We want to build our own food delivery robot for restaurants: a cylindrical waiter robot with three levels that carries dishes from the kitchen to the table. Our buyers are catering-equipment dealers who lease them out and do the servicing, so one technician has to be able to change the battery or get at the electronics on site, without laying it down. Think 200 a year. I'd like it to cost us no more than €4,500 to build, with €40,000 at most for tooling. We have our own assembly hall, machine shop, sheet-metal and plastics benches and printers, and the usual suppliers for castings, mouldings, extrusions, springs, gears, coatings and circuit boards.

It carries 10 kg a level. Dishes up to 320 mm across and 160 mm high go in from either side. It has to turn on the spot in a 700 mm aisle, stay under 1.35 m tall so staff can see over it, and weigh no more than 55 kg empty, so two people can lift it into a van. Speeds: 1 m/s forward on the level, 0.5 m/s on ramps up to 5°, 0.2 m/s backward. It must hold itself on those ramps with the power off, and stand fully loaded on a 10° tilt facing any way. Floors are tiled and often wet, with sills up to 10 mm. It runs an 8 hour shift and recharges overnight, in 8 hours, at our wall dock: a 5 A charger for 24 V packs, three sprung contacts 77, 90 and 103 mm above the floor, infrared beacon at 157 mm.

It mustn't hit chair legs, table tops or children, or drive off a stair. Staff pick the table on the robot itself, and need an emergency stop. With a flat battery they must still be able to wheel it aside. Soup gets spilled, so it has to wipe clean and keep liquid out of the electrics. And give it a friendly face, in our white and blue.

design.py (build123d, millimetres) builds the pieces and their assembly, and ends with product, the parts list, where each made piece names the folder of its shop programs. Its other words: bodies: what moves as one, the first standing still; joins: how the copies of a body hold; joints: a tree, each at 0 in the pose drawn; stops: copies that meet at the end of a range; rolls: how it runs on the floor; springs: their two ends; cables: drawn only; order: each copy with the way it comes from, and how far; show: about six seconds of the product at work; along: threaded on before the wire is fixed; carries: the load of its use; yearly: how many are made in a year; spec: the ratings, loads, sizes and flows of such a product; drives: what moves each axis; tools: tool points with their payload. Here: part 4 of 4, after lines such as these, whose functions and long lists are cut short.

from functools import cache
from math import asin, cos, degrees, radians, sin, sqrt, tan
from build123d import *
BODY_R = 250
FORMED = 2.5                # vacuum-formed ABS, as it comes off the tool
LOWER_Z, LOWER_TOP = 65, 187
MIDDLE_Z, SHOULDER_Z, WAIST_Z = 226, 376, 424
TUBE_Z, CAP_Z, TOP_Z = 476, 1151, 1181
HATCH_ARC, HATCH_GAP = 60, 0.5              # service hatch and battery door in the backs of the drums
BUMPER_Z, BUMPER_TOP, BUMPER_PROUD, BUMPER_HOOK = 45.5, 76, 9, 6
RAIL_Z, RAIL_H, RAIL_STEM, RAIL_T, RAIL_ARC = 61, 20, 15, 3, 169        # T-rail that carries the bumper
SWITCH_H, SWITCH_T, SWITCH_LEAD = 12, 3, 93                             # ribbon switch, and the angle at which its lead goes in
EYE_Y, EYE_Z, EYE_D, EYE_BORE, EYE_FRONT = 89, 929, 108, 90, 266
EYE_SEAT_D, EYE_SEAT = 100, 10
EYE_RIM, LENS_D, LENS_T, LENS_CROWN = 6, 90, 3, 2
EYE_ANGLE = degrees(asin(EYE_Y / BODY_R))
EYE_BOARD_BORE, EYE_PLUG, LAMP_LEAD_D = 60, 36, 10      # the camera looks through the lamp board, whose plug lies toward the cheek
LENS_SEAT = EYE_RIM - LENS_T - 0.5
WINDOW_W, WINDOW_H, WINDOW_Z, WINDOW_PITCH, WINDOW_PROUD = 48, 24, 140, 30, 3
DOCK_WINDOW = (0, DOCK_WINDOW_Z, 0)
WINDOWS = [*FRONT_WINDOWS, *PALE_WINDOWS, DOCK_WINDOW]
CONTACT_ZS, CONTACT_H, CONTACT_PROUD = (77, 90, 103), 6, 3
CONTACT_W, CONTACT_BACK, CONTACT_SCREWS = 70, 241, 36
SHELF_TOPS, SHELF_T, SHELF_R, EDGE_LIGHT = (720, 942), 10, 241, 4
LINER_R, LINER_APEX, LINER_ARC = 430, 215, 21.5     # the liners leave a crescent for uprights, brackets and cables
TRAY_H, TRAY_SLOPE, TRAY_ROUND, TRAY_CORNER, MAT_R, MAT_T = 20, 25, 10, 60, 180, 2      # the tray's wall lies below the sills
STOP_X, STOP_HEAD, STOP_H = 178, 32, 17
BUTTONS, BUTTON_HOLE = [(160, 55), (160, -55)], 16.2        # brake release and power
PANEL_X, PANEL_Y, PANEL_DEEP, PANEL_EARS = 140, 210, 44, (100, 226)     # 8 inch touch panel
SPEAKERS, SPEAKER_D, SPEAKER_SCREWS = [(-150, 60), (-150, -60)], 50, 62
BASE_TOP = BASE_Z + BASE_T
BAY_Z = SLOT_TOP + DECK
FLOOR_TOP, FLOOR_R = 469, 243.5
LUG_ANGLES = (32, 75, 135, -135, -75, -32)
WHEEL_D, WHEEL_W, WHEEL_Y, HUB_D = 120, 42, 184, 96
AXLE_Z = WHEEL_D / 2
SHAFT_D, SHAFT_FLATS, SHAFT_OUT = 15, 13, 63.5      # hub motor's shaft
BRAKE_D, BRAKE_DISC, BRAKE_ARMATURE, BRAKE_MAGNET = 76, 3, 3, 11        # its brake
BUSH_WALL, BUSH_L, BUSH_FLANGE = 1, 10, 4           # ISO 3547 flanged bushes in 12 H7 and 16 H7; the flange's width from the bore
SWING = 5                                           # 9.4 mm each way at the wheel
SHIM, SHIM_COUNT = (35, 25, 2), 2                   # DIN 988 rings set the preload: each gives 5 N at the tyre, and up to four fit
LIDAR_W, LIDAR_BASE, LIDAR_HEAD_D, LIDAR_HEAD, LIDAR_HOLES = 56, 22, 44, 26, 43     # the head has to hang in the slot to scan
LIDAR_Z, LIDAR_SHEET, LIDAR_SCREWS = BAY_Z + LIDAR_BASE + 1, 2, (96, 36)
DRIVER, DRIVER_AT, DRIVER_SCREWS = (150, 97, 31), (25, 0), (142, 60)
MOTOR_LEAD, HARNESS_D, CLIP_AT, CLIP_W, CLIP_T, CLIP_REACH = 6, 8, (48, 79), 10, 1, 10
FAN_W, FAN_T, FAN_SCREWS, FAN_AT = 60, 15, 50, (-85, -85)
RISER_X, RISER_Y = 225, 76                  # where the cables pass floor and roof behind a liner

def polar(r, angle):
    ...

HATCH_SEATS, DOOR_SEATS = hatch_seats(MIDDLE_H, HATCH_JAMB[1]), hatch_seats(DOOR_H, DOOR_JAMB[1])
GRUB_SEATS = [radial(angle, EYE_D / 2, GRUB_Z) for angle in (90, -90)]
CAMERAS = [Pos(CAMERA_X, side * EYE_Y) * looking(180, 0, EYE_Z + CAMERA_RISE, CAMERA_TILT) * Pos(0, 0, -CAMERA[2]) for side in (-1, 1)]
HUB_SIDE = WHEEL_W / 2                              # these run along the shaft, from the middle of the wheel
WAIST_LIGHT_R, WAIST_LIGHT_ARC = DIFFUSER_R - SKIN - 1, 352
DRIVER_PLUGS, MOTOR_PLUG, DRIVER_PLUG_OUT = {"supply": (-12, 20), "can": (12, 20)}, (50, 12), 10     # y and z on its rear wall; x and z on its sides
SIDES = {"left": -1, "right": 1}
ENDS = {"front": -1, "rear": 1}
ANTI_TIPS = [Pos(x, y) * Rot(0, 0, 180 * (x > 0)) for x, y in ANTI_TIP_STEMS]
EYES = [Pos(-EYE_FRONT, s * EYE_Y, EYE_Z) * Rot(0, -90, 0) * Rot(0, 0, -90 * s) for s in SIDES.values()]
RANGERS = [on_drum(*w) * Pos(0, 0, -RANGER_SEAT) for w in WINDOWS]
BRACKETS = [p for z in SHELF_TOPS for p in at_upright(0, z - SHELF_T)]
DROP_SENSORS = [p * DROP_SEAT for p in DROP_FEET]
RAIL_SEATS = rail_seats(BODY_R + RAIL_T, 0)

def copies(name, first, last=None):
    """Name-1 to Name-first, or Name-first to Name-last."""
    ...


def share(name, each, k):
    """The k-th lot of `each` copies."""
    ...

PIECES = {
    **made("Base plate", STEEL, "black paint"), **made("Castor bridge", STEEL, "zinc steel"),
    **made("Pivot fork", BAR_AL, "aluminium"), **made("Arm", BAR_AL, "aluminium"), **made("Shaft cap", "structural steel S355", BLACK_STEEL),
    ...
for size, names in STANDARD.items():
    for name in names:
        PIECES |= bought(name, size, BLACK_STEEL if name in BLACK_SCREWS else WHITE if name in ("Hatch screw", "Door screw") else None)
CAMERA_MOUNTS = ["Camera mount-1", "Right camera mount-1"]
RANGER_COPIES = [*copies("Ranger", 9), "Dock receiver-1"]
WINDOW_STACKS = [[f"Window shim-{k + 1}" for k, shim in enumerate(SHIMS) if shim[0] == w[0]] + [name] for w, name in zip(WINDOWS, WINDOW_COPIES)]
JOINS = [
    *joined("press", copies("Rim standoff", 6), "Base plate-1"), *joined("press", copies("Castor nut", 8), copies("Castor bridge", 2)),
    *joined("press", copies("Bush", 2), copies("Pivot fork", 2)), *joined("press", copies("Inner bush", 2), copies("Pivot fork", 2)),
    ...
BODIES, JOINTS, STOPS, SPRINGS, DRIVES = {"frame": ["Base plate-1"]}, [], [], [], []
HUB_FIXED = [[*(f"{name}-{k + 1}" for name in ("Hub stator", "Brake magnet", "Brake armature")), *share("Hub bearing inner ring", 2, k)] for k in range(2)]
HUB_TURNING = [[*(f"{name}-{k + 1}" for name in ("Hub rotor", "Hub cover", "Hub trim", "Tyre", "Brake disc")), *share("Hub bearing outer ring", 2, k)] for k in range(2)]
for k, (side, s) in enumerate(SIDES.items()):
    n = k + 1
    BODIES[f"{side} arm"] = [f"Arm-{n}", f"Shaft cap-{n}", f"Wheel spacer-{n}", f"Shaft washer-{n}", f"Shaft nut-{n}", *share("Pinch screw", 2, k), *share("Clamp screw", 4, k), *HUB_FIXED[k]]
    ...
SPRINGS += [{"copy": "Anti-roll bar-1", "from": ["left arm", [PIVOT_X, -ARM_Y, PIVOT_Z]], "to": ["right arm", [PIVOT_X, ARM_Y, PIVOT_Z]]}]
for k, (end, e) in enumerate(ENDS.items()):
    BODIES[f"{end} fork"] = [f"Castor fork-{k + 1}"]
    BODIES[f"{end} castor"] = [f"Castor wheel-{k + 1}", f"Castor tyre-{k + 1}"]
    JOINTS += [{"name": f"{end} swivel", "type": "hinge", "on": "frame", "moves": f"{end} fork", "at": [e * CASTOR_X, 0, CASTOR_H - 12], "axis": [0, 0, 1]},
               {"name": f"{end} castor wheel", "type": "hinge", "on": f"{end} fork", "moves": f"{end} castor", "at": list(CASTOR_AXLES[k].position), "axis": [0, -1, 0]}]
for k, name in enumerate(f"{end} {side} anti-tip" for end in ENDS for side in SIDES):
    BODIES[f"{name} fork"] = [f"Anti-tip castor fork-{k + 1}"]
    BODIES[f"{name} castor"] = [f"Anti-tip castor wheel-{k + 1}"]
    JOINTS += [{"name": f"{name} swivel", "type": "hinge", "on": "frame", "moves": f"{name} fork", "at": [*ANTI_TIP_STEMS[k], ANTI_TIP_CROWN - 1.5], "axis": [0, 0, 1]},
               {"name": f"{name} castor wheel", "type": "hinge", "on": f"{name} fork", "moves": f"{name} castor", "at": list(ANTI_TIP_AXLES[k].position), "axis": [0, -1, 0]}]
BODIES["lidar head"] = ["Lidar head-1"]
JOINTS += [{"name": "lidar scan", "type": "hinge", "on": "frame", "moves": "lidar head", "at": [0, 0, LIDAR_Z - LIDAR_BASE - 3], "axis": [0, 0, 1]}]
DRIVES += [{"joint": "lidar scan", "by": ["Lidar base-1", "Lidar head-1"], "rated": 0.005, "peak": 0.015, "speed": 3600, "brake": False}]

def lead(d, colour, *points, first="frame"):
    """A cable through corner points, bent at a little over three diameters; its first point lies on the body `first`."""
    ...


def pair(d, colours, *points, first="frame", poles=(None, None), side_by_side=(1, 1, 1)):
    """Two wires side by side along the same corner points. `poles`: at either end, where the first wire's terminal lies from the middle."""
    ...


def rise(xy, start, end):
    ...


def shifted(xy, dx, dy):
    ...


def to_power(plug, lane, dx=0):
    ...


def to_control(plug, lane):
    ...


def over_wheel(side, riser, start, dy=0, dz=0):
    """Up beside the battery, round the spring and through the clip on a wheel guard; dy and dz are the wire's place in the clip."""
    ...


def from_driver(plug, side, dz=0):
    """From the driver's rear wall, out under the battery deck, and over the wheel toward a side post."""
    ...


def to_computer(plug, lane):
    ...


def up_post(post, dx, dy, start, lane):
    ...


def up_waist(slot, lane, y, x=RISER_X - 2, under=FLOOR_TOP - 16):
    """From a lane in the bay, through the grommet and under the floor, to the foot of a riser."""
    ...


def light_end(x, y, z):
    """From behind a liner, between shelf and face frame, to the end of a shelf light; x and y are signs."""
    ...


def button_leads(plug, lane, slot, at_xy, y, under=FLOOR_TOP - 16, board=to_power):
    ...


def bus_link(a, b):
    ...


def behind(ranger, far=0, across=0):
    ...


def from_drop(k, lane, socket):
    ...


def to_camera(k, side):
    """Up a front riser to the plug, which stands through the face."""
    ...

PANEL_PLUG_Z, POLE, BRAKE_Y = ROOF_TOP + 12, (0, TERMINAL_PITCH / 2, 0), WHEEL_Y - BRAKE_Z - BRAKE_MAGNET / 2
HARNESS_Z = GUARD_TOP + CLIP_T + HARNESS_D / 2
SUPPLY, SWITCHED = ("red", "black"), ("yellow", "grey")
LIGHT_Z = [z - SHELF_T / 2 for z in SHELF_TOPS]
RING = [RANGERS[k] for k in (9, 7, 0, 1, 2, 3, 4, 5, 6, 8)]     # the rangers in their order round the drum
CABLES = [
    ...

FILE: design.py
    *[lead(2.5, colour, (CONTACT_BACK - 2.4, 0, z), (x, 0, z), (x, 84, z), *over_wheel(1, (128 - pin, 108), z, *clip), *up_post(1, dx, dy, HARNESS_Z + clip[1], lane), *to_power("charge", lane, pin))
      for colour, z, x, clip, dx, dy, lane, pin in (("red", CONTACT_ZS[2], 222, (-2.6, 0.4), 3.2, -4, 306, -4), ("grey", CONTACT_ZS[1], 221, (2.6, 0.4), 1.5, 1.8, 318, 0),
                                                    ("black", CONTACT_ZS[0], 220, (0, 2.6), 2.2, -1.2, 312, 4))],
    *[lead(MOTOR_LEAD, "black", (0, s * (WHEEL_Y - HUB_SIDE - SHAFT_OUT), AXLE_Z), (0, s * CLIP_AT[1], AXLE_Z),
           *((x, s * CLIP_AT[1], BASE_TOP + CLIP_T + MOTOR_LEAD / 2) for x in (30, DRIVER_AT[0] + MOTOR_PLUG[0])),
           (DRIVER_AT[0] + MOTOR_PLUG[0], s * (DRIVER[1] / 2 + DRIVER_PLUG_OUT), BASE_TOP + MOTOR_PLUG[1] - 3), first=f"{side} arm") for side, s in SIDES.items()],
    *[wire for side, s in SIDES.items() for wire in pair(
        1.6, SUPPLY, *rise((0, s * BRAKE_Y), AXLE_Z + BRAKE_D / 2, 118), *rise((-50, s * BRAKE_Y), 118, 156), *up_post(2 - s, -4.2, -3, 156, 326 + 2 * s), *to_power(f"{side} brake", 326 + 2 * s, -2.5), first=f"{side} arm")],
    *[wire for side, s in SIDES.items() for wire in pair(
        1.2, SWITCHED, *rise((4, s * BRAKE_Y), AXLE_Z + BRAKE_D / 2 - 0.3, 122), *rise((-46, s * BRAKE_Y), 122, 152), *up_post(2 - s, -4.6, 3, 152, 336 + 2 * s), *to_power(f"{side} brake", 336 + 2 * s, 2.5), first=f"{side} arm")],
    lead(3, "blue", *from_driver("can", 1, -2.4), *up_post(1, -1, -2, HARNESS_Z - 2.4, 300), *to_control("can", 300)),
    *pair(1.6, SWITCHED, (*polar(BODY_R + RAIL_T + 1, 180 - RAIL_ARC / 2), LOWER_Z), (*polar(BODY_R + RAIL_T + 1, SWITCH_LEAD), LOWER_Z + 1.7),
          *rise(polar(215, SWITCH_LEAD), LOWER_Z + 1.7, 160), *up_post(1, -1.8, 4.2, 160, 346), *to_control("bumper", 346)),
    lead(3, "grey", behind(RANGERS[3]), *up_post(2, -3, 0, WINDOW_Z, 340), *to_control("rangers", 340)),
    *[bus_link(a, b) for a, b in zip(RING, RING[1:])],
    lead(3, "grey", *from_drop(0, 276, 1), *to_control("drops", 276)),
    *[lead(3, "grey", *from_drop(k, lane, -1), *from_drop(k + 1, lane, 1)[::-1]) for k, lane in enumerate((262, 334, 262))],
    lead(4, "black", *((0, y, LIDAR_Z - 8) for y in (LIDAR_W / 2 + 4, LIDAR_W / 2 + 20)), (0, LIDAR_W / 2 + 20, 292), *to_computer("lidar", 292)),
    lead(5, "grey", *to_power("control", 286)[::-1], *to_control("supply", 286)), lead(3, "grey", *to_power("monitor", 294)[::-1], *to_control("monitor", 294)),
    *pair(2, SUPPLY, *to_power("computer", 308)[::-1], *to_computer("supply", 308)),
    lead(3.5, "blue", *to_control("computer", 290)[::-1], *to_computer("usb", 290)),
    *pair(1.2, SUPPLY, (*shifted(FAN_AT, FAN_W / 2, 12), BAY_Z + 10), *rise(shifted(FAN_AT, FAN_W / 2 + 12, 12), BAY_Z + 10, 268), *to_control("fan", 268)),
    lead(4, "blue", *to_computer("panel", 352)[::-1], *up_waist(2, 352, RISER_Y), (RISER_X - 2, RISER_Y, PANEL_PLUG_Z), (PANEL_X / 2 + 3, RISER_Y, PANEL_PLUG_Z)),
    *pair(2, SUPPLY, *to_power("panel", 356)[::-1], *up_waist(9, 356, -RISER_Y - 3), (RISER_X - 2, -RISER_Y - 3, PANEL_PLUG_Z), (PANEL_X / 2 + 3, -RISER_Y - 3, PANEL_PLUG_Z)),
    *button_leads("stop", 366, 11, (STOP_X, 0), 7 - RISER_Y), *button_leads("button", 361, 10, BUTTONS[1], 2 - RISER_Y, FLOOR_TOP - 20), *button_leads("release", 371, 1, BUTTONS[0], RISER_Y - 7, board=to_control),
    *pair(1.6, SUPPLY, *to_control("waist", 376)[::-1], *up_waist(0, 376, *polar(WAIST_LIGHT_R - 3, 21)[::-1], under=WAIST_Z + 8)),
    *[wire for (side, s), slot, lane in zip(SIDES.items(), (8, 3), (381, 386)) for wire in pair(
        1.2, SUPPLY, *to_control(f"{side} shelves", lane)[::-1], *up_waist(slot, lane, s * (RISER_Y + 8), under=FLOOR_TOP - 11), (RISER_X - 2, s * (RISER_Y + 8), LIGHT_Z[0]), *light_end(1, s, LIGHT_Z[0]))],
    *[wire for s in SIDES.values() for wire in pair(1.2, SUPPLY, *light_end(-1, s, LIGHT_Z[0])[::-1], *rise((-199, s * 135), *LIGHT_Z), *light_end(-1, s, LIGHT_Z[1]))],
    *[wire for (side, s), slot, lane in zip(SIDES.items(), (6, 5), (391, 396)) for wire in pair(
        1.6, SUPPLY, *to_control(f"{side} eye", lane)[::-1], *up_waist(slot, lane, s * (RISER_Y + 9), x=5 - RISER_X), (5 - RISER_X, s * (RISER_Y + 9), EYE_Z - 200),
        *((x, s * (EYE_Y + EYE_PLUG), EYE_Z) for x in (-206, EYE_SEAT - EYE_FRONT)))],
    *[lead(3.5, "black", *to_computer(f"{side} camera", 402)[::-1], *up_waist(slot, 402, s * (RISER_Y - 4), x=3 - RISER_X, under=FLOOR_TOP - 22), *to_camera(k, s)) for k, ((side, s), slot) in enumerate(zip(SIDES.items(), (7, 4)))],
    *[wire for x, y in SPEAKERS for wire in pair(1.6, SUPPLY, (-PANEL_X / 2 - 3, y * 1.05, PANEL_PLUG_Z), (x + 14, y, PANEL_PLUG_Z - 2))],
]

ABOVE, BELOW = (0, 0, 1), (0, 0, -1)


def put(what, way=None, travel=30):
    step = {"put": [what] if isinstance(what, str) else list(what)}
    return step | {"from": [round(v, 4) for v in way], "travel": travel} if way else step


def group(name, *steps):
    return {"group": name, "steps": list(steps)}


def inward(angle):
    return (*polar(-1, angle), 0)


def castor_steps(k, end):
    return [group(f"{end} castor", put(f"Castor bridge-{k + 1}"), put(share("Castor nut", 4, k), ABOVE),
                  put([f"Castor {part}-{k + 1}" for part in ("plate", "fork", "wheel", "tyre")], BELOW, 60), put(share("Castor screw", 4, k), BELOW, 80)),
            put(f"@{end} castor", ABOVE, 80)]


def fork_group(k, side, s):
    return group(f"{side} pivot", put(f"Pivot fork-{k + 1}"),
                 *({"put": [f"{name}-{k + 1}"], "path": [[0, way * (BUSH_L + 2), 0], [0, 0, 40]]} for name, way in (("Bush", -s), ("Inner bush", s))))


def drive_group(k, side, s):
    n, back = k + 1, (0, -s, 0)
    return group(f"{side} drive", put(f"Arm-{n}"),
                 group(f"{side} motor", put([*HUB_FIXED[k], *HUB_TURNING[k], f"Brake lever-{n}"]), put(f"Wheel spacer-{n}", back, 50)), put(f"@{side} motor", BELOW, 60),
                 put(f"Shaft washer-{n}", back), put(f"Shaft nut-{n}", back), put(f"Shaft cap-{n}", BELOW), put(share("Clamp screw", 4, k), BELOW),
                 fork_group(k, side, s), put(f"@{side} pivot", BELOW, 40))


def guard_steps(k, side):
    return [group(f"{side} guard", put(f"Wheel guard-{k + 1}"), put(f"Guard nut-{k + 1}", BELOW, 90)), put(f"@{side} guard", ABOVE, 110)]


def window_steps(k):
    way = inward(WINDOWS[k][0])
    steps = [put(name, way) for name in WINDOW_STACKS[k]]
    if WINDOWS[k] == DOCK_WINDOW:
        steps.append(put(RANGER_COPIES[k], way))
    else:
        steps += [group(f"ranger {k + 1}", put(RANGER_COPIES[k]), put(f"Baffle-{k + 1}", -Vector(way))), put(f"@ranger {k + 1}", way)]
    return [*steps, put(share("Ranger screw", 2, k), way)]


def drop_steps(k):
    back = -DROP_SENSORS[k].z_axis.direction
    return [group(f"drop sensor {k + 1}", put(f"Drop bracket-{k + 1}"), put(f"Drop sensor-{k + 1}", back), put(share("Drop sensor screw", 2, k), back)), put(f"@drop sensor {k + 1}", ABOVE)]


def shelf_group(k):
    return group(f"shelf {k + 1}", put(f"Shelf-{k + 1}"), *(put(name, (0, s, 0)) for name, s in zip(share("Shelf light", 2, k), SIDES.values())))


# The lower shelf comes down at a slant past the upper brackets, and is then laid level.
SLANT = {"at": [6 - LINER_APEX, 0, SHELF_TOPS[0] + 9], "axis": [0, -1, 0], "angle": 35}
SHELF_FIXINGS = ("Shelf washer", "Shelf sleeve", "Shelf screw")
SHELF_STEPS = [shelf_group(0), {"put": ["@shelf 1"], "turn": SLANT, "path": [[30, 0, 0], [0, 0, 500]]},
               *[{"put": share(name, 2, k), "path": [[0, 0, 40], [e * 100, 0, 0], [0, 0, 450]]} for name in SHELF_FIXINGS for k, e in enumerate(ENDS.values())],
               shelf_group(1), put("@shelf 2", ABOVE, 250), *[put(copies(name, 5, 8), ABOVE, 250) for name in SHELF_FIXINGS]]


def eye_steps(k, side):
    ahead, view, inside, n = (-1, 0, 0), CAMERAS[k].z_axis.direction, Vector(inward(180 - SIDES[side] * EYE_ANGLE)), k + 1
    return [put(CAMERA_MOUNTS[k], -inside), put(f"Depth camera-{n}", view), put(share("Camera screw", 2, k), view), put(f"Camera plug-{n}", -view, 40),
            put(f"Eye barrel-{n}", ahead, 60), put(share("Eye screw", 2, k), inside), put(f"Eye board-{n}", ahead), put(f"Camera hood-{n}", view), put(f"Camera baffle-{n}", ahead),
            group(f"{side} lens", put(f"Eye ring-{n}"), put(f"Eye lens-{n}", ahead)), put(f"@{side} lens", ahead),
            *(put(name, (EYES[k] * seat).z_axis.direction) for name, seat in zip(share("Ring screw", 2, k), GRUB_SEATS))]


ORDER = [
    put("Base plate-1"), put(copies("Rim standoff", 6), ABOVE),
    *[step for k, end in enumerate(ENDS) for step in castor_steps(k, end)], put(copies("Bridge screw", 8), ABOVE),
    *[step for k in range(len(ANTI_TIPS)) for step in (put([f"Anti-tip castor {part}-{k + 1}" for part in ("stem", "fork", "wheel")], BELOW), put(f"Stem nut-{k + 1}", ABOVE))],
    put(copies("Stop ring", 2), ABOVE),
    group("axle", put("Anti-roll bar-1"), *[step for k, (side, s) in enumerate(SIDES.items()) for step in (drive_group(k, side, s), put(f"@{side} drive", (0, s, 0), 40))]),
    put("@axle", ABOVE, 80), put(copies("Fork screw", 8), BELOW), put(copies("Pinch screw", 4), ABOVE),      # the bar lines the forks up; the arms are pinched last, lying level
    put(copies("Spring rod", 2), ABOVE, 60), put(copies("Rod screw", 2), BELOW), put(copies("Stop ring", 3, 4), ABOVE),
    put(copies("Spring", 2), ABOVE), *[put(share("Spring shim", 2, k), ABOVE) for k in range(SHIM_COUNT)], put(copies("Spring seat", 2), ABOVE, 50), put(copies("Seat screw", 2), ABOVE, 60),
    *[step for k, side in enumerate(SIDES) for step in guard_steps(k, side)], put(copies("Guard screw", 4), ABOVE),
    put(["Motor driver-1", *copies("Lead clip", 2), *copies("Harness clip", 2)], ABOVE, 50), put([*copies("Driver screw", 4), *copies("Clip screw", 4)], ABOVE),
    put("Battery deck-1", ABOVE, 60), put(copies("Battery bracket", 2), ABOVE), put(copies("Deck screw", 6), ABOVE, 50),
    group("front strap", put("Battery strap-1"), put("Battery pad-1", BELOW, 70)), put("@front strap", ABOVE), put("Battery strap-2", ABOVE), put(copies("Strap screw", 4), ABOVE),
    put(copies("Lower spacer", 4), ABOVE), put(copies("Base screw", 4), BELOW),
    group("lower drum", put("Lower drum-1"), *[put(f"Lug-{k + 1}", inward(a)) for k, a in enumerate(LUG_ANGLES)],
          *[step for k in range(len(WINDOWS) - 1) for step in window_steps(k)], *[put(f"Door jamb-{k + 1}", inward(s * HATCH_ARC / 2)) for k, s in enumerate(SIDES.values())],
          put("Contact carrier-1", inward(0)), put(copies("Charging contact", 3), (1, 0, 0)), put(copies("Contact screw", 6), inward(0)), put(copies("Terminal screw", 3), inward(0))),
    put("@lower drum", ABOVE, 150), put(copies("Lug screw", 6), ABOVE),
    put("Rim-1", BELOW, 80), put(copies("Rim screw", 6), BELOW),
    put("Bumper rail-1", (-1, 0, 0), 260), *[put(f"Rail screw-{k + 1}", seat.z_axis.direction) for k, seat in enumerate(RAIL_SEATS)], put("Bumper switch-1", (-1, 0, 0), 260), put("Bumper-1", (-1, 0, 0), 270),
    group("slot floor", put("Slot floor-1"), put(copies("Post", 4), ABOVE), put(copies("Post nut", 4), BELOW)),
    put("@slot floor", ABOVE, 50), put(copies("Slot floor screw", 4), ABOVE),
    group("bay", put("Slot ceiling-1"), put(copies("Board standoff", 8), BELOW), put(copies("Bay spacer", 4), ABOVE), put(copies("Ceiling screw", 4), BELOW)),
    put("@bay", ABOVE), put(copies("Post nut", 5, 8), ABOVE),
    group("lidar", put("Lidar bracket-1"), put(["Lidar base-1", "Lidar head-1"], BELOW), put(copies("Lidar screw", 4), ABOVE)), put("@lidar", ABOVE, 50), put(copies("Lidar bracket screw", 4), ABOVE),
    *[step for k in range(len(DROP_SENSORS)) for step in drop_steps(k)], put(copies("Drop bracket screw", 8), ABOVE),
    put("Fan-1", ABOVE), put(copies("Fan screw", 4), ABOVE), put("Navigation computer-1", ABOVE, 200), put(copies("Bay screw", 4), ABOVE),
    put(["Power board-1", "Control board-1"], ABOVE, 200), put(copies("Board screw", 8), ABOVE),
    group("waist", put("Waist plate-1"), put(copies("Shoulder nut", 6), BELOW), put("Grommet-1", ABOVE), put(copies("Waist spacer", 6), ABOVE), put(copies("Waist spacer screw", 6), BELOW)),
    put("@waist", ABOVE), put(copies("Waist plate screw", 4), ABOVE),
    group("middle cover", put("Shoulder-1"), put("Middle drum-1", BELOW), *[put(f"Hatch jamb-{k + 1}", inward(s * HATCH_ARC / 2)) for k, s in enumerate(SIDES.values())]),
    put("@middle cover", ABOVE, 260), put(copies("Shoulder screw", 6), ABOVE), put("Waist light-1", ABOVE, 50), put("Waist diffuser-1", ABOVE, 50),
    group("tube", put("Tube-1"), put("Joint strip-1", BELOW), put("Bowl-1", BELOW), put("Face frame-1", (1, 0, 0), 100),
          group("face", put("Face panel-1"), put("Mouth-1", (-1, 0, 0)), *[step for k, side in enumerate(SIDES) for step in eye_steps(k, side)]), put("@face", (-1, 0, 0), 80),
          put("Tube cleat-1", inward(0)), put("Tube cleat-2", inward(180))),
    put("@tube", ABOVE, 50),        # it stands on three gauge blocks on the shoulder until the roof carries it
    group("upper frame", put("Floor plate-1"), put(copies("Riser guard", 4), ABOVE), put(copies("Upright", 4), ABOVE), put(copies("Upright screw", 4), BELOW),
          put(copies("Slot nut", 4), ABOVE, 480), put(copies("Slot nut", 5, 8), ABOVE, 260)),
    put("@upper frame", ABOVE, 720), put(copies("Floor plate screw", 6), ABOVE),
    put("Tray-1", ABOVE, 700), {"put": copies("Tray seal", 2), "in_place": "poured"}, put("Mat-1", ABOVE, 700),
    *[step for k, p in enumerate(BRACKETS) for step in (put(f"Shelf bracket-{k + 1}", -p.x_axis.direction), put(f"Bracket screw-{k + 1}", -p.x_axis.direction, 150))],
    *[{"put": [f"Liner-{k + 1}"], "path": [[e * 40, 0, 0], [0, 0, 700]]} for k, e in enumerate(ENDS.values())],
    *SHELF_STEPS, *[put(f"Header-{k + 1}", inward(90 * s)) for k, s in enumerate(SIDES.values())],
    group("roof", put("Roof plate-1"), put(copies("Speaker standoff", 4), BELOW), put("Touch panel-1", ABOVE), put(copies("Panel screw", 4), BELOW),
          put(copies("Speaker", 2), ABOVE), put(copies("Speaker screw", 4), ABOVE), put([*copies("Speaker gasket", 2), *copies("Riser guard", 5, 6)], ABOVE)),
    put("@roof", ABOVE), put([*copies("Upright screw", 5, 8), *copies("Tube screw", 2), *copies("Header screw", 8)], ABOVE),
    group("cap", put("Cap-1"), put(["Stop button-1", "Push button-1", "Release button-1"], ABOVE), put(["Stop button nut-1", *copies("Push button nut", 2)], BELOW),
          put(copies("Cap boss", 6), BELOW)),
    put("@cap", ABOVE, 50), {"put": ["Panel seal-1"], "in_place": "poured"}, {"put": ["Roof housing-1"], "path": [[0, 0, -60], [0, -420, 0]]}, put(copies("Housing screw", 4), BELOW),
    put("Battery-1", (1, 0, 0), 410), put(copies("Battery screw", 2), (1, 0, 0), 100), put("Battery plug-1", (1, 0, 0), 110),
    group("door", put("Battery door-1"), *window_steps(len(WINDOWS) - 1)), put("@door", (1, 0, 0), 50), *[put(f"Door screw-{k + 1}", seat.z_axis.direction) for k, seat in enumerate(DOOR_SEATS)],
    put("Hatch-1", (1, 0, 0), 50), *[put(f"Hatch screw-{k + 1}", seat.z_axis.direction) for k, seat in enumerate(HATCH_SEATS)],
]

LEVELS = {"Mat-1": FLOOR_TOP + FORMED + MAT_T, "Shelf-1": SHELF_TOPS[0], "Shelf-2": SHELF_TOPS[1]}

product = {
    "name": "Cylindrical three-level restaurant delivery robot",
    "yearly": 200,
    "pieces": PIECES, "bodies": BODIES, "joins": JOINS, "joints": JOINTS, "stops": STOPS, "springs": SPRINGS, "drives": DRIVES, "cables": CABLES, "order": ORDER,
    # Rated for 1 m/s forward on the level, 0.5 m/s on slopes to 5 degrees, and 0.2 m/s backward. With 10 kg on every level the brakes' 100 N stop it in 0.4 m on the level
    # (0.5 m on wet tile) and in 0.3 m downhill (0.5 m wet), and hold it there against 67 N. Standing, it stays upright to about 19 degrees empty and 13 laden.
    # The four anti-tip castors run clear of a level floor, and take the weight once the body leans by 1.4 degrees.
    # Empty, both castors stay down under a full stop on the brakes, and when it sets off up the slope at 0.5 m/s2.
    # Both depth cameras watch 100 degrees ahead, in alternate frames, from the floor 0.6 m away to above the cap.
    "rolls": {"along": [-1, 0, 0], "wheels": [["left drive", "Tyre-1"], ["right drive", "Tyre-2"], ["front castor wheel", "Castor tyre-1"], ["rear castor wheel", "Castor tyre-2"]]},
    "tools": [{"on": name, "at": [0, 0, z], "payload_kg": 10} for name, z in LEVELS.items()],
    "carries": [{"on": [name], "newtons": 100} for name in LEVELS],
    "show": [
        {"light": True, "move": {"lidar scan": 720}, "seconds": 0.8},
        {"move": {"roll": 150, "front swivel": 180, "lidar scan": 1440}, "seconds": 1},
        {"move": {"roll": 600, "lidar scan": 2520}, "seconds": 1.2, "steady": True},
        {"move": {"roll": 750, "left suspension": -SWING, "right suspension": -SWING, "lidar scan": 2880}, "seconds": 0.5, "steady": True},
        {"move": {"roll": 900, "left suspension": 0, "right suspension": 0, "lidar scan": 3240}, "seconds": 0.5},
        {"move": {"roll": 750, "front swivel": 360, "rear swivel": 180, "lidar scan": 3960}, "seconds": 0.8},
        {"move": {"roll": 0, "lidar scan": 5400}, "seconds": 1.6},
    ],
    "spec": {"size": [EYE_FRONT + LENS_SEAT + LENS_T + LENS_CROWN + BODY_R + CONTACT_PROUD, 2 * (BODY_R + BUMPER_PROUD), TOP_Z + STOP_H],
             "grams": 45000,
             "volts": 24, "watts": 85, "run_hours": 8},
}
